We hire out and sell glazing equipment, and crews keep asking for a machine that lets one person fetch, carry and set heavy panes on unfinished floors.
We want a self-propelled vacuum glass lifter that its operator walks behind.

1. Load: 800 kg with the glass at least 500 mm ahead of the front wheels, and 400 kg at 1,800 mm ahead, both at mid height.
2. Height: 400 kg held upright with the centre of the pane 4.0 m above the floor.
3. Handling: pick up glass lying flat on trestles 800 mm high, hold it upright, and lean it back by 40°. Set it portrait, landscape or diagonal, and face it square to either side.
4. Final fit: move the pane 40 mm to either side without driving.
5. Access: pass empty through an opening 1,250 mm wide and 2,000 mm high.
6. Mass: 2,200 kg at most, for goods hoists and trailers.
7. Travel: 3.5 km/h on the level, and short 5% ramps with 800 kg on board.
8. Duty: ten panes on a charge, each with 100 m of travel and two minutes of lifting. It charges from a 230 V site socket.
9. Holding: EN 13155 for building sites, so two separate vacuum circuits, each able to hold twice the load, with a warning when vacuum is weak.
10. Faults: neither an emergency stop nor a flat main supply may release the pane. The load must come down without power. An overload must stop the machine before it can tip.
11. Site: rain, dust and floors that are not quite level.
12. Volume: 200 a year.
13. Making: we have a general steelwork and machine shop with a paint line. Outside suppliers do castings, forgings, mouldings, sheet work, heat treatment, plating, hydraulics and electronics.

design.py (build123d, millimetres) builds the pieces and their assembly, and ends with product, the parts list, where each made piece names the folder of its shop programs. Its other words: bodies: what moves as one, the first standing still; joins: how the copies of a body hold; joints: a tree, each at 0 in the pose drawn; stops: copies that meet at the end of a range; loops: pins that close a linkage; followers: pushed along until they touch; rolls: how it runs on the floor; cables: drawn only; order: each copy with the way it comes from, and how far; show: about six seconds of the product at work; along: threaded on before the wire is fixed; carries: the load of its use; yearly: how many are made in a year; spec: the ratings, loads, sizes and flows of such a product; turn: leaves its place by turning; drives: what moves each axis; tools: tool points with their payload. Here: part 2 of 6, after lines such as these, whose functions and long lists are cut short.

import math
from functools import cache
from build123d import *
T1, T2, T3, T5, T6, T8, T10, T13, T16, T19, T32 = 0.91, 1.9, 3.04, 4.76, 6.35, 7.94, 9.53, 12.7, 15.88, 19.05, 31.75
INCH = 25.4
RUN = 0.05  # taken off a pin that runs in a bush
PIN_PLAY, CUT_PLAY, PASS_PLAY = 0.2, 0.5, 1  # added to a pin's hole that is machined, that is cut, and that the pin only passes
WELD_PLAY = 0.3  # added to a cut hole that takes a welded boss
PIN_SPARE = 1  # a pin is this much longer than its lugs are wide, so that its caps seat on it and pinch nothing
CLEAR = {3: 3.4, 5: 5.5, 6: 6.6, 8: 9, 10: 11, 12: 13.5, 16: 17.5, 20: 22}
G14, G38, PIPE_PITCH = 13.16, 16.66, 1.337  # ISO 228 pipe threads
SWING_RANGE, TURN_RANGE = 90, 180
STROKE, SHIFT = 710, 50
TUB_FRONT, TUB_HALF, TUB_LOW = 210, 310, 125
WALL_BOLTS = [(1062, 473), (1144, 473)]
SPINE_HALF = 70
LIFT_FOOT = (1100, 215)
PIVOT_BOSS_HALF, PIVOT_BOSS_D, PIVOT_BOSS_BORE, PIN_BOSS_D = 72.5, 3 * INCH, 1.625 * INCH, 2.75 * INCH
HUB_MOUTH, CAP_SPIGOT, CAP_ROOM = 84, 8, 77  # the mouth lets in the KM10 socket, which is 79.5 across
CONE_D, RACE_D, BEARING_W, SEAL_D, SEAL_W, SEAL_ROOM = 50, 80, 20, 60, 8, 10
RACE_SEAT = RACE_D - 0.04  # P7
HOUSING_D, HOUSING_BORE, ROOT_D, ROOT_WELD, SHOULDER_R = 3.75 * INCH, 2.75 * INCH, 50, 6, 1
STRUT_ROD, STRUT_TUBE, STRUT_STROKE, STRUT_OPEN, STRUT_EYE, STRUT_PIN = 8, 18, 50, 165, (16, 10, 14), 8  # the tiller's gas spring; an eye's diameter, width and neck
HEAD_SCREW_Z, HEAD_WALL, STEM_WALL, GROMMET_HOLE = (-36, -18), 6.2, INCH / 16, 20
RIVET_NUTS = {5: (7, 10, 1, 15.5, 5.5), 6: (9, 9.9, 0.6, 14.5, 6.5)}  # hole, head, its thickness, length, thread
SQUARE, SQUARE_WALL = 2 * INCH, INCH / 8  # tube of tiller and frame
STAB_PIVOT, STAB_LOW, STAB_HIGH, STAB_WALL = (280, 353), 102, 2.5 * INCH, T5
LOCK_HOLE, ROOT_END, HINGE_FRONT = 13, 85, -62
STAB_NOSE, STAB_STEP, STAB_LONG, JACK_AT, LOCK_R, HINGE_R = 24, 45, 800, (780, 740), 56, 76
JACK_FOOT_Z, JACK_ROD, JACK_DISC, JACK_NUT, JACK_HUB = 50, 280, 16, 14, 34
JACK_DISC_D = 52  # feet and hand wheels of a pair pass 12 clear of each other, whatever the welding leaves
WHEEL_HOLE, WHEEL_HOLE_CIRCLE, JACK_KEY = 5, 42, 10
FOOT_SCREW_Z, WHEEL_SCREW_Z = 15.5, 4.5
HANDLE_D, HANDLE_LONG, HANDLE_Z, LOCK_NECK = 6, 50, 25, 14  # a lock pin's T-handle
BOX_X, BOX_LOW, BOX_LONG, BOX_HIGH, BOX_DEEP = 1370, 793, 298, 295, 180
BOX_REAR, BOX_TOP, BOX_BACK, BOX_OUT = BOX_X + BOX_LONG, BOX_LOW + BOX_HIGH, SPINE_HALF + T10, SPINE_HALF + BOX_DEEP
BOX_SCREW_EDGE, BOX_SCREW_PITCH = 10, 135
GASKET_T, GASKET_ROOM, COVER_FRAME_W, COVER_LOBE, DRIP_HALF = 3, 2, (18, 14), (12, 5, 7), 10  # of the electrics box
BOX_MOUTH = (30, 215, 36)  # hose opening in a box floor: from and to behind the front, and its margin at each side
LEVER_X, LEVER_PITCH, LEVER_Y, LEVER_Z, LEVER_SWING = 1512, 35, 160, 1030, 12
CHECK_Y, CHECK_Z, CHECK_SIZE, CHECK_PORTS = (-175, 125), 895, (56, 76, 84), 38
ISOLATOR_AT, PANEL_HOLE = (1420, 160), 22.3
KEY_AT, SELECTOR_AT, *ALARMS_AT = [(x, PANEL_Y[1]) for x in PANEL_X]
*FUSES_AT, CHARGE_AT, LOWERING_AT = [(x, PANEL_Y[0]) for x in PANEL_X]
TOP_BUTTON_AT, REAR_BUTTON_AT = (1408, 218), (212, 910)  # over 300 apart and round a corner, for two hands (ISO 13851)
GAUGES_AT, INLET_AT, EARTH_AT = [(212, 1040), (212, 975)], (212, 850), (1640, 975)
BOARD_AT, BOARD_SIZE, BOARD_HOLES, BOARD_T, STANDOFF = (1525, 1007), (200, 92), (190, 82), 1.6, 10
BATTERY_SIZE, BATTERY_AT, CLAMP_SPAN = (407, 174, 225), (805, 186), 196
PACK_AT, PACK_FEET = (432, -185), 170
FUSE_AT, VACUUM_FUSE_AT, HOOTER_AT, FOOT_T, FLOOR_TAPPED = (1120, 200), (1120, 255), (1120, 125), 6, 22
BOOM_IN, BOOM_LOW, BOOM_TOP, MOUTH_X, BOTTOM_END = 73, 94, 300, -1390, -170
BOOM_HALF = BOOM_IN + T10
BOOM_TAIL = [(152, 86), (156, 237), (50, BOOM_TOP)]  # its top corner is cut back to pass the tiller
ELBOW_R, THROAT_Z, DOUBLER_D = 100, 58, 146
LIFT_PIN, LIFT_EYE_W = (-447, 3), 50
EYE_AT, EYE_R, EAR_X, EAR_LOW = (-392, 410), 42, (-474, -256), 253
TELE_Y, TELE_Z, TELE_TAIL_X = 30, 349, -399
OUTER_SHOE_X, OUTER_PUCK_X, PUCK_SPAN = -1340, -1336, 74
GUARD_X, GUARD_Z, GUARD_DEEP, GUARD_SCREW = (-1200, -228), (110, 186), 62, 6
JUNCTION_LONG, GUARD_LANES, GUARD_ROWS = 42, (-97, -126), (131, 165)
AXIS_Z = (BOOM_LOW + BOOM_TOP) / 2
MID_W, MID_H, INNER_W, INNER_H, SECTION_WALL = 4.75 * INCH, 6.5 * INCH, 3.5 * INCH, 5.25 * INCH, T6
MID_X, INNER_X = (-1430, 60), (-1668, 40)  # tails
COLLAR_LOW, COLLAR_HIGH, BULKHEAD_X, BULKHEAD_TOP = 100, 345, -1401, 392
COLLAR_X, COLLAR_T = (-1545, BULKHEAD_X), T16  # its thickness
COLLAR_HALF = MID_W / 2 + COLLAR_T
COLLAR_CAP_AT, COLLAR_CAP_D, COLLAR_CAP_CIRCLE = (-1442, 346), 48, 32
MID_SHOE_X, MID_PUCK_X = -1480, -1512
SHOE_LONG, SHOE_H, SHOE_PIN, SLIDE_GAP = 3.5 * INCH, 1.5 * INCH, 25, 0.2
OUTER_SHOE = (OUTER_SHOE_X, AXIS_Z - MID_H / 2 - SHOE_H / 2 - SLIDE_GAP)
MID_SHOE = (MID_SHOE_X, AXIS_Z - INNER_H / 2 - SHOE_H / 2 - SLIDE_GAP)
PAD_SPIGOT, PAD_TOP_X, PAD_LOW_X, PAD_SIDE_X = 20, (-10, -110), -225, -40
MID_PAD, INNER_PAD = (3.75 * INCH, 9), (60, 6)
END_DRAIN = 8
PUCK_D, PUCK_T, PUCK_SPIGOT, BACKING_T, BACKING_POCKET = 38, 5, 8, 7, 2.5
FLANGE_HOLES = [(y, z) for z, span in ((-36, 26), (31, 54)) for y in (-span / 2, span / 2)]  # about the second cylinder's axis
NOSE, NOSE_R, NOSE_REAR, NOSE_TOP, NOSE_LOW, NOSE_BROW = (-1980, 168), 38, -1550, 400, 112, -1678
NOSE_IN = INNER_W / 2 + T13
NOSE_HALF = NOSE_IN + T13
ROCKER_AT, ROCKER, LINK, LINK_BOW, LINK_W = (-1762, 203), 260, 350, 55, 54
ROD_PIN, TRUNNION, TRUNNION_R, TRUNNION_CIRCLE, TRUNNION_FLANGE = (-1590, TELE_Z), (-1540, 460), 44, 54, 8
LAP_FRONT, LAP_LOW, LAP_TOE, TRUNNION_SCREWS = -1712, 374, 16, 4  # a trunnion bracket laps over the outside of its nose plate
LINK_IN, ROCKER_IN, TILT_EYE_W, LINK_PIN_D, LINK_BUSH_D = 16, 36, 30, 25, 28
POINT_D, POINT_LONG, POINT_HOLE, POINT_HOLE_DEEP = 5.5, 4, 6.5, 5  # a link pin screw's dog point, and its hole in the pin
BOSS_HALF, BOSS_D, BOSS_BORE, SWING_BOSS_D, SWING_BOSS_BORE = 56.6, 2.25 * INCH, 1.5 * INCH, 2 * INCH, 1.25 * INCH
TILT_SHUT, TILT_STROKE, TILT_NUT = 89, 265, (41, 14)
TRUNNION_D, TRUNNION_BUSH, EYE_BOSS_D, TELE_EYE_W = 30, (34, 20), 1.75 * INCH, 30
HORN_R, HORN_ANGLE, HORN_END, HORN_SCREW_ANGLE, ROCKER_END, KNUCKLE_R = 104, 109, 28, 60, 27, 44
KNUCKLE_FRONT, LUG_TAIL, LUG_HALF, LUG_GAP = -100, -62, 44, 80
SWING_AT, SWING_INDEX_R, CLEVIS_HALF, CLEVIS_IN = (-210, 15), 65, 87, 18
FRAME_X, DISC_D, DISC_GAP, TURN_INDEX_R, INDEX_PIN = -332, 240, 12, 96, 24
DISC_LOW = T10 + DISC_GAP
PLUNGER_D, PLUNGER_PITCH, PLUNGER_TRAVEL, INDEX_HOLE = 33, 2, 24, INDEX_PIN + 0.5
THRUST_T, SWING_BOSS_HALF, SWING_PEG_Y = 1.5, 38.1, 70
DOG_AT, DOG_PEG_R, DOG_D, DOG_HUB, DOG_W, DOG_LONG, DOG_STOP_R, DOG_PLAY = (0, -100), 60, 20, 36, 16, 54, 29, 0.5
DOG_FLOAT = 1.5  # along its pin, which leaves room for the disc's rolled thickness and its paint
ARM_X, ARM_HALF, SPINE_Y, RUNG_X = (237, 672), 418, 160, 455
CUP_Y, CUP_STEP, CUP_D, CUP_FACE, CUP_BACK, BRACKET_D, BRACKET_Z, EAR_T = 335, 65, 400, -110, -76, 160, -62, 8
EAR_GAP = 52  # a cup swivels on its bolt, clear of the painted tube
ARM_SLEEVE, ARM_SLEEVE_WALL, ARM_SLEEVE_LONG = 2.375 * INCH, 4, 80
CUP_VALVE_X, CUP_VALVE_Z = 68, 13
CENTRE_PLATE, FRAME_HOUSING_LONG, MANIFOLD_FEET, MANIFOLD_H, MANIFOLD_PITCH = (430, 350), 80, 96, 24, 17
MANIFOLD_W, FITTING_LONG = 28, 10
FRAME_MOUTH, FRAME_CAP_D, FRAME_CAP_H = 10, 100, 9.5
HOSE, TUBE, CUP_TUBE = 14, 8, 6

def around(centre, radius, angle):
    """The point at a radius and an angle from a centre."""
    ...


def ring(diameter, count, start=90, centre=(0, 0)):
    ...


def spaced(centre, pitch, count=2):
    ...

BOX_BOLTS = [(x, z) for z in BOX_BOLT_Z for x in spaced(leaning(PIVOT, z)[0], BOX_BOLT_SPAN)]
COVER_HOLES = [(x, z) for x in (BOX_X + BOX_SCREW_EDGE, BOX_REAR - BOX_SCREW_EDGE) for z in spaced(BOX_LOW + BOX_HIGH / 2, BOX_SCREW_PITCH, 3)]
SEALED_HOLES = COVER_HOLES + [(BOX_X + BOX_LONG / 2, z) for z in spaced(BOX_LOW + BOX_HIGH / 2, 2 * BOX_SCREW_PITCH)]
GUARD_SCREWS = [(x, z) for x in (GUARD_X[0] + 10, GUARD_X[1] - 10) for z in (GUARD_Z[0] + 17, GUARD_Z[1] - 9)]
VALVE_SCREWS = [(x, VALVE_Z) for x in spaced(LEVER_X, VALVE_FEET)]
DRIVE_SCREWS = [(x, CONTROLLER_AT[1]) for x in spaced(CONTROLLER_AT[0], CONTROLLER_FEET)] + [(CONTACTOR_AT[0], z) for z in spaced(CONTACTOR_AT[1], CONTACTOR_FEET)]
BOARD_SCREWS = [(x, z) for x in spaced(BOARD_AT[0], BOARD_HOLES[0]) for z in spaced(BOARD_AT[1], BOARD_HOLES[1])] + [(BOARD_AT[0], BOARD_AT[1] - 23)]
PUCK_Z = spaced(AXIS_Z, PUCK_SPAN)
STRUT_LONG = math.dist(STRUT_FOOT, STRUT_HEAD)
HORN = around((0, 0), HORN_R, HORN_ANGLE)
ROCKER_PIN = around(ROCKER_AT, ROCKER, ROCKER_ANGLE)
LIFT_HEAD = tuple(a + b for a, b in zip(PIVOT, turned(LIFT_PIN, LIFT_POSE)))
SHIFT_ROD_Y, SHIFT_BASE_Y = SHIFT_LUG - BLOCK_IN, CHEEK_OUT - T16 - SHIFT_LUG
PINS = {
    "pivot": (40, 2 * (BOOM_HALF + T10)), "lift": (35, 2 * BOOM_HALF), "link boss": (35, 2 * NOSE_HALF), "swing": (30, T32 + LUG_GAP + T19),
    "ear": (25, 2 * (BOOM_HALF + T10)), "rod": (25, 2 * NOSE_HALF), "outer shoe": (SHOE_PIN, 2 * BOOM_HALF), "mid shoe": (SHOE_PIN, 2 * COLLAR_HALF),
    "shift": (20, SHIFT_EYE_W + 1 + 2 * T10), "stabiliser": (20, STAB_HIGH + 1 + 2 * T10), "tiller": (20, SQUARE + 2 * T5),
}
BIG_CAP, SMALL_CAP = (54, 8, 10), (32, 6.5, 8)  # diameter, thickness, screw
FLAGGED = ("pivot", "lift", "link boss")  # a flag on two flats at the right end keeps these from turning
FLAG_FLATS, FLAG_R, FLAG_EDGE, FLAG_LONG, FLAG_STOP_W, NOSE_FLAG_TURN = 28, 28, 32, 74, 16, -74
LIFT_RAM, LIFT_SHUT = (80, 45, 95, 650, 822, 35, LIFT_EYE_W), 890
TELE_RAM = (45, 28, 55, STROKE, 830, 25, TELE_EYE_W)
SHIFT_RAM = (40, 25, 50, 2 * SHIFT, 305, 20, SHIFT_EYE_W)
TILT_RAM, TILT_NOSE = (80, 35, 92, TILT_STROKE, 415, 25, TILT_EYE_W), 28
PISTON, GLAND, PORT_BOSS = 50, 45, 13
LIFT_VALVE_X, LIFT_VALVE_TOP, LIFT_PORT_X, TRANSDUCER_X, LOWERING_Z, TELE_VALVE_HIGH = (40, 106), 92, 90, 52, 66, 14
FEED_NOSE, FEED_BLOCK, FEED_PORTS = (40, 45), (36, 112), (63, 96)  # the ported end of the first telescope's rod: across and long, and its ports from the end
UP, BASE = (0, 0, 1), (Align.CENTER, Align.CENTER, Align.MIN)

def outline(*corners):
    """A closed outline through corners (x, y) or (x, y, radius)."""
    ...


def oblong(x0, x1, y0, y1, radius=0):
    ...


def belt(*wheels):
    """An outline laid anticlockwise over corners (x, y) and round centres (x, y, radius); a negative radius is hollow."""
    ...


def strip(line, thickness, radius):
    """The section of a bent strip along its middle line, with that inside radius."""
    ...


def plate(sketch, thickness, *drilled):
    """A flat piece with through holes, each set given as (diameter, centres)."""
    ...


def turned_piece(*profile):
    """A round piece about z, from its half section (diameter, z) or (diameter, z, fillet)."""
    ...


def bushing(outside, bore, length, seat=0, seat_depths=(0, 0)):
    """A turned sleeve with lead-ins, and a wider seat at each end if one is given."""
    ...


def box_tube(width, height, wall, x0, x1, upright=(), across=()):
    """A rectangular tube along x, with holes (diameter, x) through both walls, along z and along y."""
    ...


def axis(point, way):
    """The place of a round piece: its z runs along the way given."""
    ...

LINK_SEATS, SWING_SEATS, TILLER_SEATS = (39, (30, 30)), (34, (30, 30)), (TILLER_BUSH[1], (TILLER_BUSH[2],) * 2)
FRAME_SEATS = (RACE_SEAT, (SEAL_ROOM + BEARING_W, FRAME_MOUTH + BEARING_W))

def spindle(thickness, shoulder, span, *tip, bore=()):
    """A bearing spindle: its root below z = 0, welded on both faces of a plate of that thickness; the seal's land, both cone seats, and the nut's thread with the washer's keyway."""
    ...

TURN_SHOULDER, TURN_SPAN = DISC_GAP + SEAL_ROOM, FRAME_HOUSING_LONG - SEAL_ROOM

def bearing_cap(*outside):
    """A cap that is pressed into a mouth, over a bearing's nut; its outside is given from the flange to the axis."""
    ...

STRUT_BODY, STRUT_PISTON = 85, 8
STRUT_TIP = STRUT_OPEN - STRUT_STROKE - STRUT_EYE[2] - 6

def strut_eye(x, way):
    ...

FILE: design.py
def make_gas_spring_tube():
    end, r, guide = STRUT_LONG - STRUT_EYE[2], STRUT_TUBE / 2, STRUT_ROD / 2 + 0.05
    gland, floor = STRUT_LONG - STRUT_OPEN + STRUT_TIP - STRUT_PISTON, STRUT_LONG - STRUT_OPEN + STRUT_TIP + STRUT_STROKE
    with BuildPart() as tube:
        revolve(outline((end, 0), (end, r, 1.5), (end - STRUT_BODY, r, 1.5), (end - STRUT_BODY, guide), (gland, guide), (gland, r - 1), (floor, r - 1), (floor, 0)), axis=Axis.X)
        add(strut_eye(STRUT_LONG, -1))
    return tube.part


def lofted(*rows):
    """A body through level sections (z, x from, x to, width, corner radius)."""
    with BuildPart() as body:
        for z, x0, x1, width, radius in rows:
            with BuildSketch(Plane.XY.offset(z)):
                with Locations(((x0 + x1) / 2, 0)):
                    RectangleRounded(x1 - x0, width, radius)
        loft()
    return body.part


HEAD_WAIST, HEAD_CROWN, GRIP_Z = 125, 190, 150  # the tiller head is drawn from the top of the stem


@cache
def head_body():
    return lofted((-45, -33, 33, 68, 9), (40, -38, 48, 84, 14), (HEAD_WAIST, -42, 58, 104, 18), (HEAD_CROWN, -30, 66, 100, 22))


def make_tiller_head():
    with BuildPart() as head:
        add(head_body())
        for s in (-1, 1):  # loop handles
            with BuildLine() as loop:
                FilletPolyline((0, s * 40, GRIP_Z), (0, s * 185, GRIP_Z), (0, s * 165, 25), (0, s * 32, -8), radius=42)
            with BuildSketch(Plane(origin=loop.line @ 0, z_dir=loop.line % 0)):
                Circle(14)
            sweep()
        with Locations((0, 0, -25)):
            Box(SQUARE + 0.6, SQUARE + 0.6, 50, mode=Mode.SUBTRACT)
            Box(SQUARE + 2 * RIVET_NUTS[6][2], 11, 50, mode=Mode.SUBTRACT)
        with Locations(*[axis((-SQUARE / 2 - HEAD_WALL, 0, z), (-1, 0, 0)) for z in HEAD_SCREW_Z]):
            Hole(CLEAR[6] / 2, 10)
            Cylinder(6, 10, align=BASE, mode=Mode.SUBTRACT)
    return head.part


def make_tiller_head_cover():
    with BuildPart() as cover:
        add(lofted((-43, 16, 52, 76, 12), (40, 28, 84, 94, 16), (HEAD_WAIST - 6, 48, 104, 112, 18)))
        add(head_body(), mode=Mode.SUBTRACT)
    return cover.part


def make_tiller_butterfly():
    with BuildPart() as butterfly:
        extrude(belt((0, 0, 27), (36, 16, 11), (-36, 16, 11)), amount=36, dir=UP)
        fillet(butterfly.edges().group_by(Axis.Z)[-1], 6)
        Hole(14.1)
    return butterfly.part


def make_belly_button():
    return lofted((HEAD_CROWN, -28, 76, 98, 24), (HEAD_CROWN + 16, -22, 68, 92, 24), (HEAD_CROWN + 30, -4, 42, 66, 18))


def make_horn_button():
    with BuildPart() as button:
        add(lofted((HEAD_WAIST + 2, 50, 84, 84, 6), (HEAD_WAIST + 34, 50, 80, 80, 6)))
        add(head_body(), mode=Mode.SUBTRACT)
    return button.part


# Stabilisers
def make_hinge_hanger():
    """Carries the lower hinge plate, under the tub's edge."""
    return plate(oblong(STAB_PIVOT[0] + HINGE_FRONT, STAB_PIVOT[0] + HINGE_R, STAB_LOW - 0.5 - T10, TUB_LOW), T19)


def make_hinge_plate():
    back = STAB_PIVOT[1] - TUB_HALF
    with BuildSketch() as leaf:
        Circle(HINGE_R)
        add(oblong(0, HINGE_R, 0, back))
        add(oblong(HINGE_FRONT, HINGE_R, -HINGE_R, back), mode=Mode.INTERSECT)
    return plate(leaf.sketch, T10, (20 + CUT_PLAY, [(0, 0)]), (LOCK_HOLE, [around((0, 0), LOCK_R, -45 * k) for k in range(3)]))


def make_leg_root():
    """The solid end of a leg, which takes the hinge pin and the lock pin."""
    with BuildPart() as root:
        extrude(oblong(-STAB_NOSE, ROOT_END, -SQUARE / 2, SQUARE / 2), amount=STAB_HIGH / 2, both=True)
        Hole(10)
        with Locations((LOCK_R, 0)):
            Hole(LOCK_HOLE / 2)
    return root.part


def make_inner_leg():
    return box_tube(SQUARE, STAB_HIGH, STAB_WALL, ROOT_END, STAB_LONG, upright=[(CLEAR[20], JACK_AT[0])])


def make_outer_leg():
    return box_tube(SQUARE, STAB_HIGH, STAB_WALL, STAB_STEP, STAB_LONG, upright=[(CLEAR[20], JACK_AT[1])])


def make_leg_end():
    return plate(oblong(-SQUARE / 2, SQUARE / 2, -STAB_HIGH / 2, STAB_HIGH / 2, 2 * STAB_WALL), T3)


def jack_disc(screw_z, *profile):
    """A disc that screws onto the jack's rod and is locked there by a set screw in its hub."""
    with BuildPart() as disc:
        add(turned_piece(*profile))
        with Locations(axis((JACK_HUB / 2, 0, screw_z), (1, 0, 0))):
            Hole(2.5, JACK_HUB / 2)
    return disc.part


def make_jack_foot():
    return jack_disc(FOOT_SCREW_Z, (20, 0), (JACK_DISC_D - 4, 0), (JACK_DISC_D, 2), (JACK_DISC_D, 7), (JACK_HUB, 11), (JACK_HUB, JACK_DISC + 4), (20, JACK_DISC + 4))


def make_jack_wheel():
    with BuildPart() as wheel:
        add(jack_disc(WHEEL_SCREW_Z, (20, 0), (JACK_HUB - 1, 0), (JACK_HUB, 0.5), (JACK_HUB, 9), (JACK_DISC_D, 10), (JACK_DISC_D, JACK_DISC - 1), (JACK_DISC_D - 2, JACK_DISC), (20, JACK_DISC)))
        with Locations(*ring(WHEEL_HOLE_CIRCLE, 3, 60)):
            Hole(WHEEL_HOLE / 2)
    return wheel.part


def make_jack_screw():
    """The hand wheel spins it down to the floor; a key in its socket sets it."""
    return keyed(make_rod(20, JACK_ROD), 0, JACK_KEY, 1.2 * JACK_KEY)


def make_lock_pin():
    long, top = PINS["stabiliser"][1], HANDLE_Z + 7
    with BuildPart() as pin:
        add(turned_piece((0, -long), (10, -long), (12, 2 - long), (12, 0), (22, 0), (22, 4), (LOCK_NECK, 6), (LOCK_NECK, top - 1), (12, top), (0, top)))
        with Locations(axis((0, 0, HANDLE_Z), (1, 0, 0))):
            Hole(HANDLE_D / 2)
    return pin.part


# Valve box and electrics box, drawn from the inner lower front corner
def box_shell(hand, top_holes, rear_holes):
    """Top and rear of a box, folded from one sheet."""
    edge = T2 / 2
    with BuildPart() as shell:
        extrude(Plane.XZ * strip([(T2, BOX_HIGH - edge), (BOX_LONG - edge, BOX_HIGH - edge), (BOX_LONG - edge, 0)], T2, 2.5), amount=BOX_DEEP, dir=(0, hand, 0))
        with BuildSketch(Plane.XY.offset(BOX_HIGH)):
            for (x, y), length, width in top_holes:
                with Locations((x - BOX_X, y - hand * SPINE_HALF)):
                    SlotOverall(length, width, rotation=90) if length > width else Circle(width / 2)
        extrude(amount=-T2, mode=Mode.SUBTRACT)
        for (y, z), diameter in rear_holes:
            with Locations(axis((BOX_LONG, y - hand * SPINE_HALF, z - BOX_LOW), (1, 0, 0))):
                Hole(diameter / 2, T2)
    return shell.part


def check_screws(y):
    return [(y, z) for z in spaced(CHECK_Z, 50)]


def make_valve_box_shell():
    return box_shell(-1, [((x, -LEVER_Y), 33, 10) for x in spaced(LEVER_X, LEVER_PITCH, 4)], [(at, CLEAR[8]) for at in check_screws(CHECK_Y[0])])


def make_electrics_box_shell():
    return box_shell(1, [(at, PANEL_HOLE, PANEL_HOLE) for at in (ISOLATOR_AT, KEY_AT, SELECTOR_AT, *ALARMS_AT, *FUSES_AT, CHARGE_AT, TOP_BUTTON_AT, LOWERING_AT)],
                     [(at, CLEAR[8]) for at in check_screws(CHECK_Y[1])] + [(at, 13.5) for at in GAUGES_AT] + [(at, PANEL_HOLE) for at in (INLET_AT, REAR_BUTTON_AT)])


BOX_INSIDE = [(BOX_X + T2, BOX_LOW + T2, 4), (BOX_REAR - T2, BOX_LOW + T2), (BOX_REAR - T2, BOX_TOP - T2, 4), (BOX_X + T2, BOX_TOP - T2)]


def box_back(*drilled):
    return plate(outline(*BOX_INSIDE), T10, (CLEAR[10], BOX_BOLTS), *drilled)


def make_valve_box_back():
    return box_back((8, VALVE_SCREWS))


def make_electrics_box_back():
    return box_back((6, [*DRIVE_SCREWS, EARTH_AT]), (3, BOARD_SCREWS))


def box_mouth(more=0):
    front, rear, margin = BOX_MOUTH
    return oblong(front - more, rear + more, margin - more, BOX_DEEP - margin + more, 15 + more)


def make_edge_trim():
    with BuildPart() as trim:
        extrude(Plane.XY.offset(-2) * box_mouth(5), amount=T2 + 4, dir=UP)
        extrude(box_mouth(5), amount=T2, dir=UP, mode=Mode.SUBTRACT)
        extrude(box_mouth(), amount=T2, dir=UP)
        extrude(box_mouth(-2), amount=2 * T2 + 4, both=True, mode=Mode.SUBTRACT)
    return trim.part


def make_box_floor():
    """Floor and front of a box, folded from one sheet."""
    edge = T2 / 2
    with BuildPart() as floor:
        extrude(Plane.XZ * strip([(edge, BOX_HIGH), (edge, edge), (BOX_LONG - T2, edge)], T2, 2.5), amount=BOX_DEEP, dir=(0, 1, 0))
        extrude(box_mouth(), amount=T2, dir=UP, mode=Mode.SUBTRACT)
    return floor.part


def make_cover_rail():
    return plate(oblong(T2 - BOX_SCREW_EDGE, BOX_SCREW_EDGE - T2, -BOX_SCREW_PITCH - 7, BOX_SCREW_PITCH + 7), T6, (5, [(0, y) for y in spaced(0, BOX_SCREW_PITCH, 3)]))


def box_cover(holes):
    return plate(oblong(BOX_X, BOX_REAR, BOX_LOW, BOX_TOP, 4), T2, (CLEAR[5], holes))


def make_box_cover():
    return box_cover(COVER_HOLES)


def make_sealed_cover():
    """It lands on the box's edges, with the gasket squeezed by a third."""
    return box_cover(SEALED_HOLES)


def cover_window():
    """The corners of the opening in the electrics box's frame, which leaves a lobe for each middle screw."""
    (upright_w, level_w), (root, tip, high) = COVER_FRAME_W, COVER_LOBE
    x, z = BOX_LONG / 2 - upright_w, BOX_HIGH / 2 - level_w
    lower = [(-x, -z, 6), (-root, -z, 4), (-tip, high - z, 4), (tip, high - z, 4), (root, -z, 4), (x, -z, 6)]
    return [(BOX_X + BOX_LONG / 2 + s * x, BOX_LOW + BOX_HIGH / 2 + s * z, radius) for s in (1, -1) for x, z, radius in lower]


def sealing_face():
    with BuildSketch() as band:
        add(outline(*BOX_INSIDE))
        add(outline(*cover_window()), mode=Mode.SUBTRACT)
    return band.sketch


def make_cover_frame():
    return plate(sealing_face(), T6, (5, SEALED_HOLES))


def make_cover_gasket():
    """Closed-cell EPDM, with adhesive on the frame's side."""
    return plate(sealing_face(), GASKET_T, (CLEAR[5], SEALED_HOLES))


def make_drip_strip():
    """Sheds the rain from the box's top past the cover's joint."""
    return plate(oblong(BOX_X, BOX_REAR, BOX_OUT - DRIP_HALF, BOX_OUT + DRIP_HALF, 3), T2)


def make_relay_board():
    return plate(oblong(-BOARD_SIZE[0] / 2, BOARD_SIZE[0] / 2, -BOARD_SIZE[1] / 2, BOARD_SIZE[1] / 2), BOARD_T, (3.2, [(x - BOARD_AT[0], z - BOARD_AT[1]) for x, z in BOARD_SCREWS]))


def make_battery_stop():
    half = BATTERY_SIZE[1] / 2 + 0.5
    return plate(outline((12, -half - 12, 4), (12, half + 12, 4), (-30, half + 12, 4), (-30, half), (0, half), (0, -half), (-30, -half), (-30, -half - 12, 4)), T6)


def make_battery_clamp():
    return plate(oblong(-20, 20, -CLAMP_SPAN / 2 - 12, CLAMP_SPAN / 2 + 12, 5), T6, (CLEAR[8], [(0, y) for y in spaced(0, CLAMP_SPAN)]))


# Outer boom
def make_boom_side():
    throat = THROAT_Z - 45
    return plate(belt((MOUTH_X, BOOM_TOP), (MOUTH_X, BOOM_LOW + 8), (*OUTER_SHOE, 27), (OUTER_SHOE_X + 58, BOOM_LOW - 25, -25), (LIFT_PIN[0] - 140, BOOM_LOW - 45, -45), (*LIFT_PIN, 50),
                      (LIFT_PIN[0] + 122, throat, -45), (-168, throat, -45), (0, 0, ELBOW_R), *BOOM_TAIL), T10,
                 (PINS["pivot"][0], [(0, 0)]), (35 + PASS_PLAY, [LIFT_PIN]), (SHOE_PIN + CUT_PLAY, [OUTER_SHOE]), (20, [(OUTER_PUCK_X, z) for z in PUCK_Z]), (GUARD_SCREW, GUARD_SCREWS))


def make_boom_top():
    """Top and tail of the boom, folded from one strip."""
    low, corner, shoulder = BOOM_TAIL
    half = T8 / 2
    return plate(strip([(MOUTH_X, BOOM_TOP - half), (shoulder[0] - 2, BOOM_TOP - half), (corner[0] - half - 0.5, corner[1] - 2), (low[0] - half - 0.5, low[1] + 2)], T8, 18), 2 * BOOM_IN)


def make_boom_bottom():
    return plate(oblong(OUTER_SHOE_X + SHOE_LONG / 2 + 1, BOTTOM_END, -BOOM_IN, BOOM_IN), T8)


def make_doubler():
    with BuildSketch() as disc:
        Circle(DOUBLER_D / 2)
    return plate(disc.sketch, T10, (PINS["pivot"][0], [(0, 0)]), (10, ring(110, 2, 0)))


def make_lifting_ear():
    front, rear = EAR_X
    return plate(belt((front, EAR_LOW), (rear, EAR_LOW), (rear, BOOM_TOP - 8), (rear - 12, BOOM_TOP + 42, -46), (*EYE_AT, EYE_R), (front, TELE_Z - 8)), T10, (25 + CUT_PLAY, [(TELE_TAIL_X, TELE_Z)]))


def make_lifting_bar():
    with BuildPart() as bar:
        Cylinder(1.5 * INCH / 2, 2 * BOOM_HALF)
    return bar.part


def make_lift_boss():
    return bushing(PIN_BOSS_D, 35 + PIN_PLAY, BOOM_IN - LIFT_EYE_W / 2 - 0.5)


def make_eye_lug():
    """A pair of them holds the first telescope cylinder's eye in line."""
    return plate(belt((TELE_TAIL_X - 24, BOOM_TOP), (TELE_TAIL_X + 70, BOOM_TOP), (TELE_TAIL_X, TELE_Z, 24)), T13, (25 + CUT_PLAY, [(TELE_TAIL_X, TELE_Z)]))


def make_hose_guard():
    face, low = -BOOM_HALF - GUARD_DEEP + T2 / 2, GUARD_Z[0] + T2 / 2
    with BuildPart() as guard:
        extrude(Plane.YZ.offset(GUARD_X[0]) * strip([(face, GUARD_Z[1]), (face, low), (-BOOM_HALF, low)], T2, 2.5), amount=GUARD_X[1] - GUARD_X[0], dir=(1, 0, 0))
        with Locations(*[axis((x, face, z), (0, 1, 0)) for x, z in GUARD_SCREWS]):
            Hole(CLEAR[GUARD_SCREW] / 2)
    return guard.part


def make_guard_end():
    face, low = T2 - BOOM_HALF - GUARD_DEEP, GUARD_Z[0] + T2
    return plate(outline((face, low, 2.5), (-BOOM_HALF, low), (-BOOM_HALF, GUARD_Z[1]), (face, GUARD_Z[1])), T2)


JUNCTION_PORTS = [(GUARD_X[0] + JUNCTION_LONG, z, -BOOM_HALF - y) for z in GUARD_ROWS for y in GUARD_LANES]


def make_hose_junction():
    """Turns both tilt hoses back into the guard, where their loop rolls with the telescope."""
    with BuildPart() as block:
        add(plate(oblong(GUARD_X[0] + 2, GUARD_X[0] + JUNCTION_LONG, GUARD_Z[0] + 6, GUARD_Z[1] - 2, 2), GUARD_DEEP - T2, (CLEAR[GUARD_SCREW], GUARD_SCREWS[:2])))
        with Locations(*[axis(port, (1, 0, 0)) for port in JUNCTION_PORTS]):
            Hole(G14 / 2, 14)
    return block.part


def shoe(width):
    """The nylon block on which a section slides out of a mouth."""
    with BuildPart() as block:
        Box(SHOE_LONG, SHOE_H, width)
        Hole(SHOE_PIN / 2)
    return block.part


def make_outer_shoe():
    return shoe(2 * BOOM_IN - 1)


def make_mid_shoe():
    return shoe(MID_W - 1)


def make_side_puck():
    spigot = PUCK_SPIGOT + 0.08
    return turned_piece((0, 0), (PUCK_D - 3, 0), (PUCK_D, 1.5), (PUCK_D, PUCK_T), (spigot, PUCK_T), (spigot, PUCK_T + 3.5), (spigot - 1, PUCK_T + 4), (0, PUCK_T + 4))


def make_puck_backing():
    """Spreads the set screw's push over the whole of a puck."""
    floor = BACKING_T - BACKING_POCKET
    return turned_piece((PUCK_SPIGOT, 0), (PUCK_D, 0), (PUCK_D, BACKING_T - 0.5), (PUCK_D - 1, BACKING_T), (20.2, BACKING_T), (20.2, floor), (PUCK_SPIGOT, floor))


def tail_pad(diameter, thickness):
    """Its spigot keeps it on the tube until the section is slid in; from then on it is shut in."""
    return turned_piece((0, -9), (PAD_SPIGOT - 1, -9), (PAD_SPIGOT + 0.08, -8), (PAD_SPIGOT + 0.08, 0), (diameter, 0), (diameter, thickness - 2), (diameter - 4, thickness), (0, thickness))


def make_mid_pad():
    return tail_pad(*MID_PAD)


def make_inner_pad():
    return tail_pad(*INNER_PAD)


def pad_shim(diameter):
    """Chosen in thickness to suit the tubes as measured, for 1 of play; drawn for tubes of nominal size."""
    with BuildSketch() as shim:
        Circle(diameter / 2)
    return plate(shim.sketch, T3, (PAD_SPIGOT + CUT_PLAY, [(0, 0)]))


def make_mid_shim():
    return pad_shim(MID_PAD[0])


def make_inner_shim():
    return pad_shim(INNER_PAD[0])


# Sliding sections
def pad_places(width, height):
    """Where the pads sit on a section's tail, about its axis."""
    return [*[axis((x, 0, height / 2), UP) for x in PAD_TOP_X], axis((PAD_LOW_X, 0, -height / 2), (0, 0, -1)), *[axis((PAD_SIDE_X, s * width / 2, 0), (0, s, 0)) for s in (-1, 1)]]


def section_tube(width, height, span):
    with BuildPart() as tube:
        add(box_tube(width, height, SECTION_WALL, *span))
        with Locations(*pad_places(width, height)):
            Hole(PAD_SPIGOT / 2, SECTION_WALL + 1)
    return tube.part


def make_mid_tube():
    return section_tube(MID_W, MID_H, MID_X)


def make_inner_tube():
    return section_tube(INNER_W, INNER_H, INNER_X)


def make_inner_tube_end():
    """Keeps the tube square where the nose plates twist it; it covers half the wall, for a corner weld, and has a drain."""
    half_w, half_h = (INNER_W - SECTION_WALL) / 2, (INNER_H - SECTION_WALL) / 2
    return plate(oblong(-half_w, half_w, -half_h, half_h, 1.5 * SECTION_WALL), T6, (END_DRAIN, [(0, END_DRAIN + SECTION_WALL / 2 - half_h)]))


COLLAR_CAP_SCREWS = ring(COLLAR_CAP_CIRCLE, 4, 90, COLLAR_CAP_AT)


def make_collar_side():
    front, rear = COLLAR_X
    return plate(belt((front, BOOM_TOP), (front, COLLAR_LOW + 14), (*MID_SHOE, 27), (rear, COLLAR_LOW), (rear, COLLAR_HIGH),
                      (rear - T19, COLLAR_HIGH), (rear - T19, COLLAR_CAP_AT[1] + COLLAR_CAP_D / 2), (*COLLAR_CAP_AT, COLLAR_CAP_D / 2), (rear - 75, BOOM_TOP)), COLLAR_T,
                 (SHOE_PIN + CUT_PLAY, [MID_SHOE]), (20, [(MID_PUCK_X, z) for z in PUCK_Z]), (6, COLLAR_CAP_SCREWS))


def make_collar_cap():
    """The round cap on a collar's ear; the cylinder behind it hangs on the bulkhead."""
    with BuildSketch() as disc:
        with Locations(COLLAR_CAP_AT):
            Circle(COLLAR_CAP_D / 2)
    return plate(disc.sketch, T5, (CLEAR[6], COLLAR_CAP_SCREWS))


def make_collar_top():
    return plate(oblong(COLLAR_X[0], MID_X[0], -MID_W / 2, MID_W / 2), T8)


def make_collar_strap():
    """Closes the collar below, ahead of the shoe, so that the pucks cannot spread its sides."""
    return plate(oblong(COLLAR_X[0], MID_SHOE_X - SHOE_LONG / 2 - 1, -MID_W / 2, MID_W / 2), T6)


def make_bulkhead():
    """Both telescope cylinders work against it: the right one's rod, the left one's flange."""
    with BuildSketch() as wall:
        add(oblong(-MID_W / 2, MID_W / 2, AXIS_Z + MID_H / 2, BULKHEAD_TOP))
        add(oblong(-COLLAR_HALF, COLLAR_HALF, COLLAR_HIGH, BULKHEAD_TOP))
        with Locations((-TELE_Y, TELE_Z + 30)):
            SlotCenterToCenter(60, 31, rotation=90, mode=Mode.SUBTRACT)
    return plate(wall.sketch, T19, (CLEAR[16], [(TELE_Y, TELE_Z)]), (CLEAR[10], [(y - TELE_Y, z + TELE_Z) for y, z in FLANGE_HOLES]))


def make_nose_packer():
    return plate(oblong(INNER_X[0], NOSE_REAR - 2, *spaced(AXIS_Z, INNER_H - 4 * SECTION_WALL)), T13)


def make_nose_plate():
    return plate(belt((*NOSE, NOSE_R), (NOSE_REAR, NOSE_LOW), (NOSE_REAR, NOSE_TOP), (NOSE_BROW, NOSE_TOP)), T13, (PINS["link boss"][0], [NOSE, ROCKER_AT]), (25 + CUT_PLAY, [ROD_PIN]))


def eye_boss(reach):
    """One on each nose plate holds the second telescope cylinder's eye in line."""
    return bushing(EYE_BOSS_D, 25 + PIN_PLAY, reach - TELE_EYE_W / 2 - 0.5)


def make_short_eye_boss():
    return eye_boss(NOSE_IN - TELE_Y)


def make_long_eye_boss():
    return eye_boss(NOSE_IN + TELE_Y)


def make_trunnion_bracket():
    return plate(belt((LAP_FRONT, LAP_LOW), (NOSE_REAR, LAP_LOW), (*TRUNNION, TRUNNION_R), (LAP_FRONT, LAP_LOW + LAP_TOE)), T13,
                 (TRUNNION_D, [TRUNNION]), (8, ring(TRUNNION_CIRCLE, TRUNNION_SCREWS, 90, TRUNNION)))


TRUNNION_REACH = T13 + TRUNNION_BUSH[1]

def make_trunnion_pin():
    d, reach = TRUNNION_D - RUN, TRUNNION_REACH
    with BuildPart() as pin:
        add(turned_piece((0, -reach), (TRUNNION_D - 2, -reach), (d, 1 - reach), (d, 0), (75, 0), (75, TRUNNION_FLANGE - 1), (73, TRUNNION_FLANGE), (0, TRUNNION_FLANGE)))
        with Locations(*ring(TRUNNION_CIRCLE, TRUNNION_SCREWS)):
            Hole(CLEAR[8] / 2)
    return pin.part


# Tilt linkage, knuckle and clevis
def set_screw_hole(centre, angle, reach):
    """The tapped hole in a lug's rim whose screw keeps a flush pin."""
    with BuildPart() as hole:
        with Locations(axis((*centre, T19 / 2), (*around((0, 0), 1, angle), 0))):
            Cylinder(4, reach, align=BASE)
    return hole.part


def make_rocker():
    with BuildPart() as rocker:
        add(plate(belt((0, 0, 42), (ROCKER, 0, ROCKER_END)), T19, (BOSS_D + WELD_PLAY, [(0, 0)]), (LINK_PIN_D, [(ROCKER, 0)])))
        add(set_screw_hole((ROCKER, 0), 0, ROCKER_END + 3), mode=Mode.SUBTRACT)
    return rocker.part


def make_link_boss():
    return bushing(BOSS_D, BOSS_BORE, 2 * BOSS_HALF, *LINK_SEATS)


def make_curved_link():
    with BuildSketch() as link:
        SlotArc(ThreePointArc((0, 0), (LINK / 2, LINK_BOW), (LINK, 0), mode=Mode.PRIVATE), LINK_W)
    return plate(link.sketch, T19, (LINK_BUSH_D, [(0, 0), (LINK, 0)]))


def make_link_tie():
    with BuildPart() as tie:
        Cylinder(1.25 * INCH / 2, 2 * LINK_IN)
    return tie.part


LUG_Z = (SWING_AT[1] - LUG_GAP / 2 - T32, SWING_AT[1] + LUG_GAP / 2)


def make_knuckle_side():
    with BuildPart() as knuckle:
        add(plate(belt((KNUCKLE_FRONT, LUG_Z[0]), (LUG_TAIL, LUG_Z[0]), (0, 0, KNUCKLE_R), (*HORN, HORN_END), (KNUCKLE_FRONT + 12, LUG_Z[1] + T19 + 2, 12)), T19,
                  (BOSS_D + WELD_PLAY, [(0, 0)]), (LINK_PIN_D, [HORN])))
        add(set_screw_hole(HORN, HORN_SCREW_ANGLE, HORN_END + 3), mode=Mode.SUBTRACT)
    return knuckle.part


def swing_lug(thickness, *drilled):
    x = SWING_AT[0]
    return plate(belt((x, 0, LUG_HALF), (KNUCKLE_FRONT, -LUG_HALF), (KNUCKLE_FRONT, -ROCKER_IN), (LUG_TAIL, -ROCKER_IN), (LUG_TAIL, ROCKER_IN), (KNUCKLE_FRONT, ROCKER_IN), (KNUCKLE_FRONT, LUG_HALF)),
                 thickness, (30 + PIN_PLAY, [(x, 0)]), *drilled)


def make_lower_lug():
    """With the pane upright, its whole weight stands on this lug."""
    return swing_lug(T32, (10, [(KNUCKLE_FRONT, s * ROCKER_IN) for s in (-1, 1)]))  # corner reliefs, filled by the weld


def make_upper_lug():
    return swing_lug(T19, (PLUNGER_D, [(SWING_AT[0] + SWING_INDEX_R, 0)]))


def make_knuckle_web():
    return plate(oblong(-ROCKER_IN, ROCKER_IN, -LUG_GAP / 2, LUG_GAP / 2), T19)


def make_clevis_plate():
    face = FRAME_X + DISC_LOW + T19 - SWING_AT[0]
    return plate(belt((0, 0, CLEVIS_HALF), (face, CLEVIS_HALF), (face, -CLEVIS_HALF)), T19, (SWING_BOSS_D + WELD_PLAY, [(0, 0)]), (INDEX_HOLE, [around((0, 0), SWING_INDEX_R, a) for a in range(-SWING_RANGE, SWING_RANGE + 1, 45)]))


def make_swing_boss():
    return bushing(SWING_BOSS_D, SWING_BOSS_BORE, 2 * SWING_BOSS_HALF, *SWING_SEATS)


def make_turn_disc():
    with BuildSketch() as disc:
        Circle(DISC_D / 2)
    return plate(disc.sketch, T19, (ROOT_D, [(0, 0)]), (PLUNGER_D, [(0, TURN_INDEX_R)]), (DOG_D, [DOG_AT]))


def make_turn_dog():
    """The frame's peg swings it over against a peg of the disc, so that the frame makes a whole turn and no more."""
    with BuildSketch() as dog:
        Circle(DOG_HUB / 2)
        SlotCenterPoint((0, DOG_LONG / 2), (0, DOG_LONG), DOG_W)
    return plate(dog.sketch, T10, (DOG_D, [(0, 0)]))


def make_dog_pin():
    d, foot, top, screw = DOG_D - PIN_PLAY, 3 - T10, T19 + DOG_FLOAT, SMALL_CAP[2]
    return turned_piece((0, foot), (d - 2, foot), (d, foot + 1), (d, top - 0.5), (d - 1, top), (screw, top), (screw, top - 2.4 * screw), (0, top - 2.4 * screw))


def make_turn_spindle():
    return spindle(T19, TURN_SHOULDER, TURN_SPAN)


# Cup frame
def frame_tube(x0, x1, upright=(), across=()):
    return box_tube(SQUARE, SQUARE, SQUARE_WALL, x0, x1, upright, across)


CUP_HOLES = [CUP_Y - k * CUP_STEP for k in range(3)]


def make_frame_spine():
    half = ARM_X[1] - ARM_SLEEVE / 2
    return frame_tube(-half, half, upright=[(4, 0)])  # vent for welding


def make_frame_rung():
    with BuildPart() as rung:
        add(frame_tube(SQUARE / 2 - SPINE_Y, SPINE_Y - SQUARE / 2))
        with Locations(*[(x, 0, SQUARE / 2) for x in spaced(0, MANIFOLD_FEET)]):
            Hole(RIVET_NUTS[5][0] / 2, SQUARE_WALL + 1)  # for a manifold's rivet nuts
    return rung.part


def make_stub_arm():
    return frame_tube(SPINE_Y + SQUARE / 2, ARM_HALF, across=[(CLEAR[10], x) for x in CUP_HOLES[:2]])


def make_outer_arm():
    return frame_tube(-ARM_HALF, ARM_HALF, upright=[(CLEAR[8], s * SPINE_Y) for s in (-1, 1)], across=[(CLEAR[10], s * x) for s in (-1, 1) for x in CUP_HOLES] + [(CLEAR[10], 0)])


def make_arm_sleeve():
    """A bolt pins the outer arm in it; its lock nut is only run up snug."""
    half = ARM_SLEEVE_LONG / 2
    return box_tube(ARM_SLEEVE, ARM_SLEEVE, ARM_SLEEVE_WALL, -half, half, upright=[(CLEAR[8], 0)])


def make_centre_plate():
    x, y = CENTRE_PLATE
    return plate(oblong(-x / 2, x / 2, -y / 2, y / 2, 8), T10, (HOUSING_D + WELD_PLAY, [(0, 0)]), (INDEX_HOLE, ring(2 * TURN_INDEX_R, 8)))


def make_frame_bridge():
    return plate(oblong(-70, 70, -CENTRE_PLATE[1] / 2, CENTRE_PLATE[1] / 2, 8), T6, (HOUSING_D + WELD_PLAY, [(0, 0)]))


def make_frame_housing():
    """Sealed toward the disc; toward the glass it has a mouth like a hub's, for the cap."""
    step, end, (_, (sealed, _)) = FRAME_HOUSING_LONG, FRAME_HOUSING_LONG + FRAME_MOUTH, FRAME_SEATS
    return turned_piece((RACE_SEAT + 1.6, 0), (HOUSING_D - 1, 0), (HOUSING_D, 0.5), (HOUSING_D, end - 0.5), (HOUSING_D - 1, end), (HUB_MOUTH + 1.6, end), (HUB_MOUTH, end - 0.8), (HUB_MOUTH, step),
                        (RACE_SEAT + 1.6, step), (RACE_SEAT, step - 0.8), (RACE_SEAT, step - BEARING_W), (HOUSING_BORE, step - BEARING_W), (HOUSING_BORE, sealed), (RACE_SEAT, sealed), (RACE_SEAT, 0.8))


def make_frame_cap():
    """Keeps the grease off the glass and the weather out of the bearing; it is prised off by its rim."""
    return bearing_cap((FRAME_CAP_D, 0), (FRAME_CAP_D, 3), (HUB_MOUTH + 3, FRAME_CAP_H), (0, FRAME_CAP_H))


def make_cup_pad():
    r = CUP_D / 2
    with BuildPart() as pad:
        revolve(Plane.XZ * outline((0, CUP_BACK), (r - 48, CUP_BACK, 70), (r - 2, CUP_FACE + 9, 10), (r, CUP_FACE), (r - 8, CUP_FACE), (r - 36, CUP_FACE + 14), (0, CUP_FACE + 14)), axis=Axis.Z)
    return pad.part


def make_cup_bracket():
    """The cup's cast back: two ribbed ears straddle the arm."""
    reach, inner = 68, EAR_GAP / 2
    with BuildPart() as bracket:
        add(turned_piece((0, CUP_BACK), (BRACKET_D - 16, CUP_BACK), (BRACKET_D - 16, BRACKET_Z - 7), (BRACKET_D, BRACKET_Z - 7), (BRACKET_D, BRACKET_Z), (0, BRACKET_Z)))
        for s in (-1, 1):
            extrude(Plane.YZ.offset(s * inner) * belt((-reach, BRACKET_Z), (reach, BRACKET_Z), (0, BRACKET_Z + 16, 44)), amount=EAR_T, dir=(s, 0, 0))
            for y, high in ((-16, 52), (16, 52), (-42, 26), (42, 26)):
                extrude(Plane.XZ.offset(y) * outline((s * inner, BRACKET_Z), (s * (inner + 36), BRACKET_Z), (s * (inner + EAR_T), BRACKET_Z + high), (s * inner, BRACKET_Z + high)), amount=2.5, both=True)
        with Locations(axis((0, 0, -SQUARE / 2), (1, 0, 0))):
            Hole(CLEAR[10] / 2)
    return bracket.part


def make_cup_valve():
    """The red slide valve that shuts off one cup."""
    with BuildPart() as valve:
        Box(12, 14, 10, align=BASE)
        with Locations(axis((0, 0, CUP_VALVE_Z), (0, 1, 0))):
            Cylinder(9, 30)
    return valve.part


def make_tube_plug():
    with BuildPart() as plug:
        extrude(oblong(-SQUARE / 2, SQUARE / 2, -SQUARE / 2, SQUARE / 2, 2 * SQUARE_WALL), amount=4)
        fillet(plug.edges().group_by(Axis.Z)[-1], 1.5)
        inside = SQUARE / 2 - SQUARE_WALL
        extrude(oblong(-inside, inside, -inside, inside, SQUARE_WALL), amount=-17)
        extrude(oblong(2 - inside, inside - 2, 2 - inside, inside - 2, 1), amount=-17, mode=Mode.SUBTRACT)
    return plug.part


def make_manifold():
    """Its ports lie flat and face the frame's middle, so that their tubes pass the nose when the frame is swung beside it."""
    with BuildPart() as manifold:
        Box(MANIFOLD_FEET + 14, MANIFOLD_W, MANIFOLD_H, align=BASE)
        for x in spaced(0, MANIFOLD_PITCH, 5):  # push-in fittings: the supply's in the middle, the cups' beside it
            with Locations(axis((x, MANIFOLD_W / 2, MANIFOLD_H / 2), (0, 1, 0))):
                Cylinder((CUP_TUBE if x else TUBE) / 2 + 3, FITTING_LONG, align=BASE)
        with Locations(*[(x, 0) for x in spaced(0, MANIFOLD_FEET)]):
            Hole(CLEAR[5] / 2)
    return manifold.part


# Pins and their caps
def pin_cap(name):
    return BIG_CAP if PINS[name][0] >= 30 else SMALL_CAP


def pin_span(name):
    """The heights of a pin's left and right end over the middle of its lugs."""
    half = (PINS[name][1] + PIN_SPARE) / 2
    return half, -half - T6 * (name in FLAGGED)


def capped_pin(name):
    """A plain pin, tapped at both ends for its caps."""
    diameter, screw, (left, right) = PINS[name][0], pin_cap(name)[2], pin_span(name)
    end = [(diameter - RUN, 1), (diameter - 2, 0), (screw, 0), (screw, 2.4 * screw), (0, 2.4 * screw)]
    return turned_piece(*[(d, left - depth) for d, depth in end], *[(d, right + depth) for d, depth in reversed(end)])


def flagged_pin(name):
    """A capped pin with two flats for its flag."""
    diameter = PINS[name][0]
    with BuildPart() as pin:
        add(capped_pin(name))
        with Locations(*[(0, y, pin_span(name)[1]) for y in spaced(0, FLAG_FLATS + diameter)]):
            Box(diameter, diameter, T6, align=BASE, mode=Mode.SUBTRACT)
    return pin.part


def make_pin_flag():
    """Sits on a pin's flats under the cap; its straight edge lies against a stop on the lug."""
    corner = 4
    with BuildSketch() as hole:
        Circle((PINS["pivot"][0] + CUT_PLAY) / 2)
        Rectangle(FLAG_LONG, FLAG_FLATS + PIN_PLAY, mode=Mode.INTERSECT)
    with BuildSketch() as flag:
        add(belt((0, 0, FLAG_R), *[(s * (FLAG_LONG / 2 - corner), FLAG_EDGE - corner, corner) for s in (1, -1)]))
        add(hole.sketch, mode=Mode.SUBTRACT)
    return plate(flag.sketch, T6)


def make_flag_stop():
    """Welded along its far side and its ends."""
    edge = FLAG_EDGE + CUT_PLAY
    return plate(oblong(-FLAG_LONG / 2, FLAG_LONG / 2, edge, edge + FLAG_STOP_W, 2), T6)


def make_pivot_pin():
    return flagged_pin("pivot")


def make_lift_pin():
    return flagged_pin("lift")


def make_boss_pin():
    return flagged_pin("link boss")


def make_swing_pin():
    return capped_pin("swing")


def make_ear_pin():
    return capped_pin("ear")


def make_rod_pin():
    return capped_pin("rod")


def make_outer_shoe_pin():
    return capped_pin("outer shoe")


def make_mid_shoe_pin():
    return capped_pin("mid shoe")


def make_shift_pin():
    return capped_pin("shift")


def make_stabiliser_pin():
    return capped_pin("stabiliser")


def make_tiller_pin():
    return capped_pin("tiller")


LINK_SCREW_Z = spaced(0, 2 * ROCKER_IN + T19)


def make_link_pin():
    """Flush, so that it passes between the trunnion brackets; a screw's dog point enters it at each end."""
    half, d = ROCKER_IN + T19, LINK_PIN_D - RUN
    with BuildPart() as pin:
        add(turned_piece((0, -half), (LINK_PIN_D - 2, -half), (d, 1 - half), (d, half - 1), (LINK_PIN_D - 2, half), (0, half)))
        with Locations(*[axis((d / 2, 0, z), (1, 0, 0)) for z in LINK_SCREW_Z]):
            Hole(POINT_HOLE / 2, POINT_HOLE_DEEP)
    return pin.part


def cap(diameter, thickness, screw):
    head = 2.24 * screw  # seat for ISO 10642
    return turned_piece((CLEAR[screw], 0), (diameter, 0), (diameter, thickness - 1.5), (diameter - 3, thickness), (head + 0.2, thickness), (CLEAR[screw], thickness - (head + 0.2 - CLEAR[screw]) / 2))


def make_big_cap():
    return cap(*BIG_CAP)


def make_small_cap():
    return cap(*SMALL_CAP)


# Bought cylinders: the rod points along +x, the pins lie along y
def ram_eye(ram, x, way):
    pin, width = ram[5:]
    with BuildPart() as eye:
        extrude(Plane.XZ * belt((x, 0, pin), (x + way * (pin + 6), -way * 0.7 * pin), (x + way * (pin + 6), way * 0.7 * pin)), amount=width / 2, both=True)
        with Locations(axis((x, 0, 0), (0, 1, 0))):
            Hole(pin / 2 + 0.02)
    return eye.part


def ports(ram, start, front, valve=0):
    """The faces of a cylinder's base port, which a valve block of that height may raise, and of its rod port."""
    top = ram[2] / 2 + PORT_BOSS
    return (start + 26, 0, top + valve), (front - GLAND - 18, 0, top)


def barrel(ram, start, front, valve=0):
    """A closed tube with its gland and two G3/8 oil ports on top."""
    bore, rod, tube, stroke = ram[:4]
    room, faces = front - GLAND - stroke - PISTON, ports(ram, start, front, valve)
    with BuildPart() as body:
        revolve(outline((start, 0), (start, tube / 2 - 3), (start + 3, tube / 2), (front - GLAND, tube / 2), (front - GLAND, 0.53 * tube), (front - 2, 0.53 * tube), (front, 0.53 * tube - 2),
                        (front, rod / 2 + 0.05), (front - GLAND, rod / 2 + 0.05), (front - GLAND, bore / 2), (room, bore / 2), (room, 0)), axis=Axis.X)
        for x, _, top in faces:
            with Locations((x, 0, bore / 2 + 1)):
                Cylinder(12, top - bore / 2 - 1, align=BASE)
        if valve:  # load-holding valve, welded straight onto the base port
            x, _, top = faces[0]
            extrude(Plane.XY.offset(top) * oblong(x - 16, x + 44, -16, 16), amount=bore / 2 + 1 - top, dir=UP)
            extrude(axis((x + 44, 0, top - 13), (1, 0, 0)) * hexagon(19), amount=14)
        with Locations(*faces):
            Hole(G38 / 2, 12)
    return body.part


def make_port_union():
    with BuildPart() as union:
        add(turned_piece((0, -10), (G38, -10), (G38, 0), (22, 0), (25, 3), (25, 11), (22, 14), (0, 14)))
        extrude(Plane.XY.offset(14) * hexagon(19), amount=6)
    return union.part


def ram_rod(ram, front, out, tip):
    """Piston and rod, run out by so much, up to the tip given."""
    bore, rod, _, stroke = ram[:4]
    back = front - GLAND - stroke - PISTON + out
    with BuildPart() as body:
        revolve(outline((back, 0), (back, bore / 2 - 0.05), (back + PISTON, bore / 2 - 0.05), (back + PISTON, rod / 2), (tip, rod / 2), (tip, 0)), axis=Axis.X)
    return body.part


def eyed_barrel(ram, start, front, valve=0):
    with BuildPart() as body:
        add(barrel(ram, start, front, valve))
        add(ram_eye(ram, 0, 1))
    return body.part


def eyed_rod(ram, front, out, pin_at):
    with BuildPart() as body:
        add(ram_rod(ram, front, out, pin_at - ram[5] - 5))
        add(ram_eye(ram, pin_at, -1))
    return body.part


LIFT_LONG, TILT_LONG, TELE_LONG = math.dist(LIFT_FOOT, LIFT_HEAD), math.dist(TRUNNION, ROCKER_PIN), TELE_TAIL_X - BULKHEAD_X
BARRELS = {  # cylinder, from and to along its axis, and the height of a valve block
    "lift": (LIFT_RAM, LIFT_RAM[5] + 5, LIFT_RAM[4]), "shift": (SHIFT_RAM, SHIFT_RAM[5] + 5, SHIFT_RAM[4]), "mid": (TELE_RAM, TELE_RAM[5] + 5, TELE_RAM[4] + 30, TELE_VALVE_HIGH),
    "inner": (TELE_RAM, -TELE_RAM[4], 0, TELE_VALVE_HIGH), "tilt": (TILT_RAM, TILT_NOSE - TILT_RAM[4], TILT_NOSE),
}
PORTS = {name: ports(*sizes) for name, sizes in BARRELS.items()}
PORTS["lift"] = (LIFT_PORT_X, 0, LIFT_VALVE_TOP), PORTS["lift"][1]  # its base port lies under its valve, which has one of its own
PORTS["feed"] = [(TELE_LONG - back, 0, TELE_RAM[2] / 2 + PORT_BOSS) for back in FEED_PORTS]
LOWERING_PORT, CARTRIDGE_THREAD, CARTRIDGE_DEEP = (LIFT_VALVE_X[1], 0, LOWERING_Z), 0.75 * INCH, 26  # 3/4-16 UNF


def make_lift_barrel():
    with BuildPart() as body:
        add(eyed_barrel(*BARRELS["lift"]))
        extrude(Plane.XY.offset(LIFT_VALVE_TOP) * oblong(*LIFT_VALVE_X, -22, 22), amount=LIFT_RAM[0] / 2 + 1 - LIFT_VALVE_TOP)  # load-holding valve
        for diameter, depth, place in ((G14, 14, Pos(TRANSDUCER_X, 0, LIFT_VALVE_TOP)), (G38, 12, Pos(*PORTS["lift"][0])), (CARTRIDGE_THREAD, CARTRIDGE_DEEP, axis(LOWERING_PORT, (1, 0, 0)))):
            with Locations(place):
                Hole(diameter / 2, depth)
    return body.part


def make_pressure_transducer():
    with BuildPart() as transducer:
        extrude(hexagon(24), amount=12)
        add(turned_piece((0, -12), (G14, -12), (G14, 0), (22, 0), (22, 44), (14, 50), (0, 50)))
    return transducer.part


def make_lowering_valve():
    """Pulled open, it lets the lift's oil past the load-holding valve through an orifice."""
    with BuildPart() as valve:
        extrude(hexagon(24), amount=10)
        add(turned_piece((0, -24), (CARTRIDGE_THREAD, -24), (CARTRIDGE_THREAD, 0), (18, 0), (18, 36), (10, 40), (10, 50), (0, 50)))
    return valve.part


def make_lift_rod():
    return eyed_rod(LIFT_RAM, LIFT_RAM[4], LIFT_LONG - LIFT_SHUT, LIFT_LONG)


def make_shift_barrel():
    return eyed_barrel(*BARRELS["shift"])


def make_shift_rod():
    return eyed_rod(SHIFT_RAM, SHIFT_RAM[4], SHIFT, SHIFT_BASE_Y - SHIFT_ROD_Y)


def make_mid_barrel():
    return eyed_barrel(*BARRELS["mid"])


def make_mid_rod():
    """Two ways inside it carry the second cylinder's oil to the block on its end, where they come out behind the bolt."""
    (nose_d, nose), (wide, long), top = FEED_NOSE, FEED_BLOCK, PORTS["feed"][0][2]
    with BuildPart() as rod:
        add(ram_rod(TELE_RAM, TELE_RAM[4] + 30, 0, TELE_LONG))
        extrude(Plane.YZ.offset(TELE_LONG - long) * oblong(-wide / 2, wide / 2, -wide / 2, top, 3), amount=long - nose, dir=(1, 0, 0))
        with Locations(axis((TELE_LONG - nose, 0, 0), (1, 0, 0))):
            Cylinder(nose_d / 2, nose, align=BASE)
        with Locations(*PORTS["feed"]):
            Hole(G38 / 2, 12)
        with Locations(axis((TELE_LONG, 0, 0), (1, 0, 0))):
            Hole(8, 32)
    return rod.part


def make_inner_barrel():
    with BuildPart() as body:
        add(barrel(*BARRELS["inner"]))
        with BuildSketch(Plane.YZ):
            add(oblong(-37, 37, BOOM_TOP + 2 - TELE_Z, 41, 6))
            Circle(TELE_RAM[2] / 2, mode=Mode.SUBTRACT)
        extrude(amount=-24)  # mounting flange
        with Locations(*[axis((0, y, z), (1, 0, 0)) for y, z in FLANGE_HOLES]):
            Hole(5, 20)
    return body.part


def make_inner_rod():
    return eyed_rod(TELE_RAM, 0, 0, BULKHEAD_X - ROD_PIN[0])


def make_tilt_barrel():
    with BuildPart() as body:
        add(barrel(*BARRELS["tilt"]))
        with BuildSketch(Plane.YZ):  # trunnion collar; its sockets end outside the tube
            RectangleRounded(2 * NOSE_HALF - 1, 104, 24)
            Circle(TILT_RAM[2] / 2 - 2, mode=Mode.SUBTRACT)
        extrude(amount=TILT_NOSE, both=True)
        with Locations(*[axis((0, s * NOSE_HALF, 0), (0, s, 0)) for s in (-1, 1)]):
            Hole(TRUNNION_BUSH[0] / 2, TRUNNION_BUSH[1] + 0.5)
        with Locations(PORTS["tilt"][1]):  # the rod port's boss runs into the collar
            Hole(G38 / 2, 12)
    return body.part


def make_tilt_rod():
    flats, high = TILT_NUT
    with BuildPart() as rod:
        add(eyed_rod(TILT_RAM, TILT_NOSE, TILT_LONG - TILT_SHUT, TILT_LONG))
        extrude(Plane.YZ.offset(TILT_LONG - TILT_RAM[5] - 6 - high) * Rot(0, 0, 90) * hexagon(flats), amount=high)  # the eye's lock nut
    return rod.part


# Bought hydraulic, vacuum and electric units
def footed(length, width, span, screw, thickness=FOOT_T):
    """A unit's base with two screw holes."""
    return plate(oblong(-length / 2, length / 2, -width / 2, width / 2, 6), thickness, (CLEAR[screw], [(x, 0) for x in spaced(0, span)]))


def make_power_pack():
    with BuildPart() as pack:
        add(footed(PACK_FEET + 30, 56, PACK_FEET, 10), rotation=(0, 0, 90))
        Box(60, 126, 156, align=BASE)  # manifold with gear pump, relief and check valves
        with Locations(axis((-30, 0, 86), (-1, 0, 0))):
            Cylinder(62, 170, align=BASE)  # motor
        with Locations((-110, 0, 146)):
            Cylinder(26, 58, align=BASE)  # start solenoid
        with Locations((-110, -14, 204), (-110, 14, 204), (-175, 0, 146)):
            Cylinder(4, 16, align=BASE)  # M8 terminals
        with Locations((0, -30, 156), (0, 30, 156)):
            Cylinder(11, 24, align=BASE)  # pressure and return unions
        extrude(Plane.XY.offset(10) * oblong(30, 160, -100, 100, 18), amount=215)  # 5 litre tank
        with Locations((95, 0, 225)):
            Cylinder(22, 20, align=BASE)  # filler and breather
    return pack.part


def wall_unit_holes():
    with BuildPart() as holes:
        with Locations(*[(x, 0) for x in spaced(0, WALL_BOLTS[1][0] - WALL_BOLTS[0][0])]):
            Cylinder(4, 16, align=BASE)
    return holes.part


def make_oil_filter():
    with BuildPart() as oil_filter:
        Box(112, 48, 86, align=BASE)
        with Locations(axis((0, -24, 46), (0, -1, 0))):
            Cylinder(38, 120, align=BASE)
        add(wall_unit_holes(), mode=Mode.SUBTRACT)
    return oil_filter.part
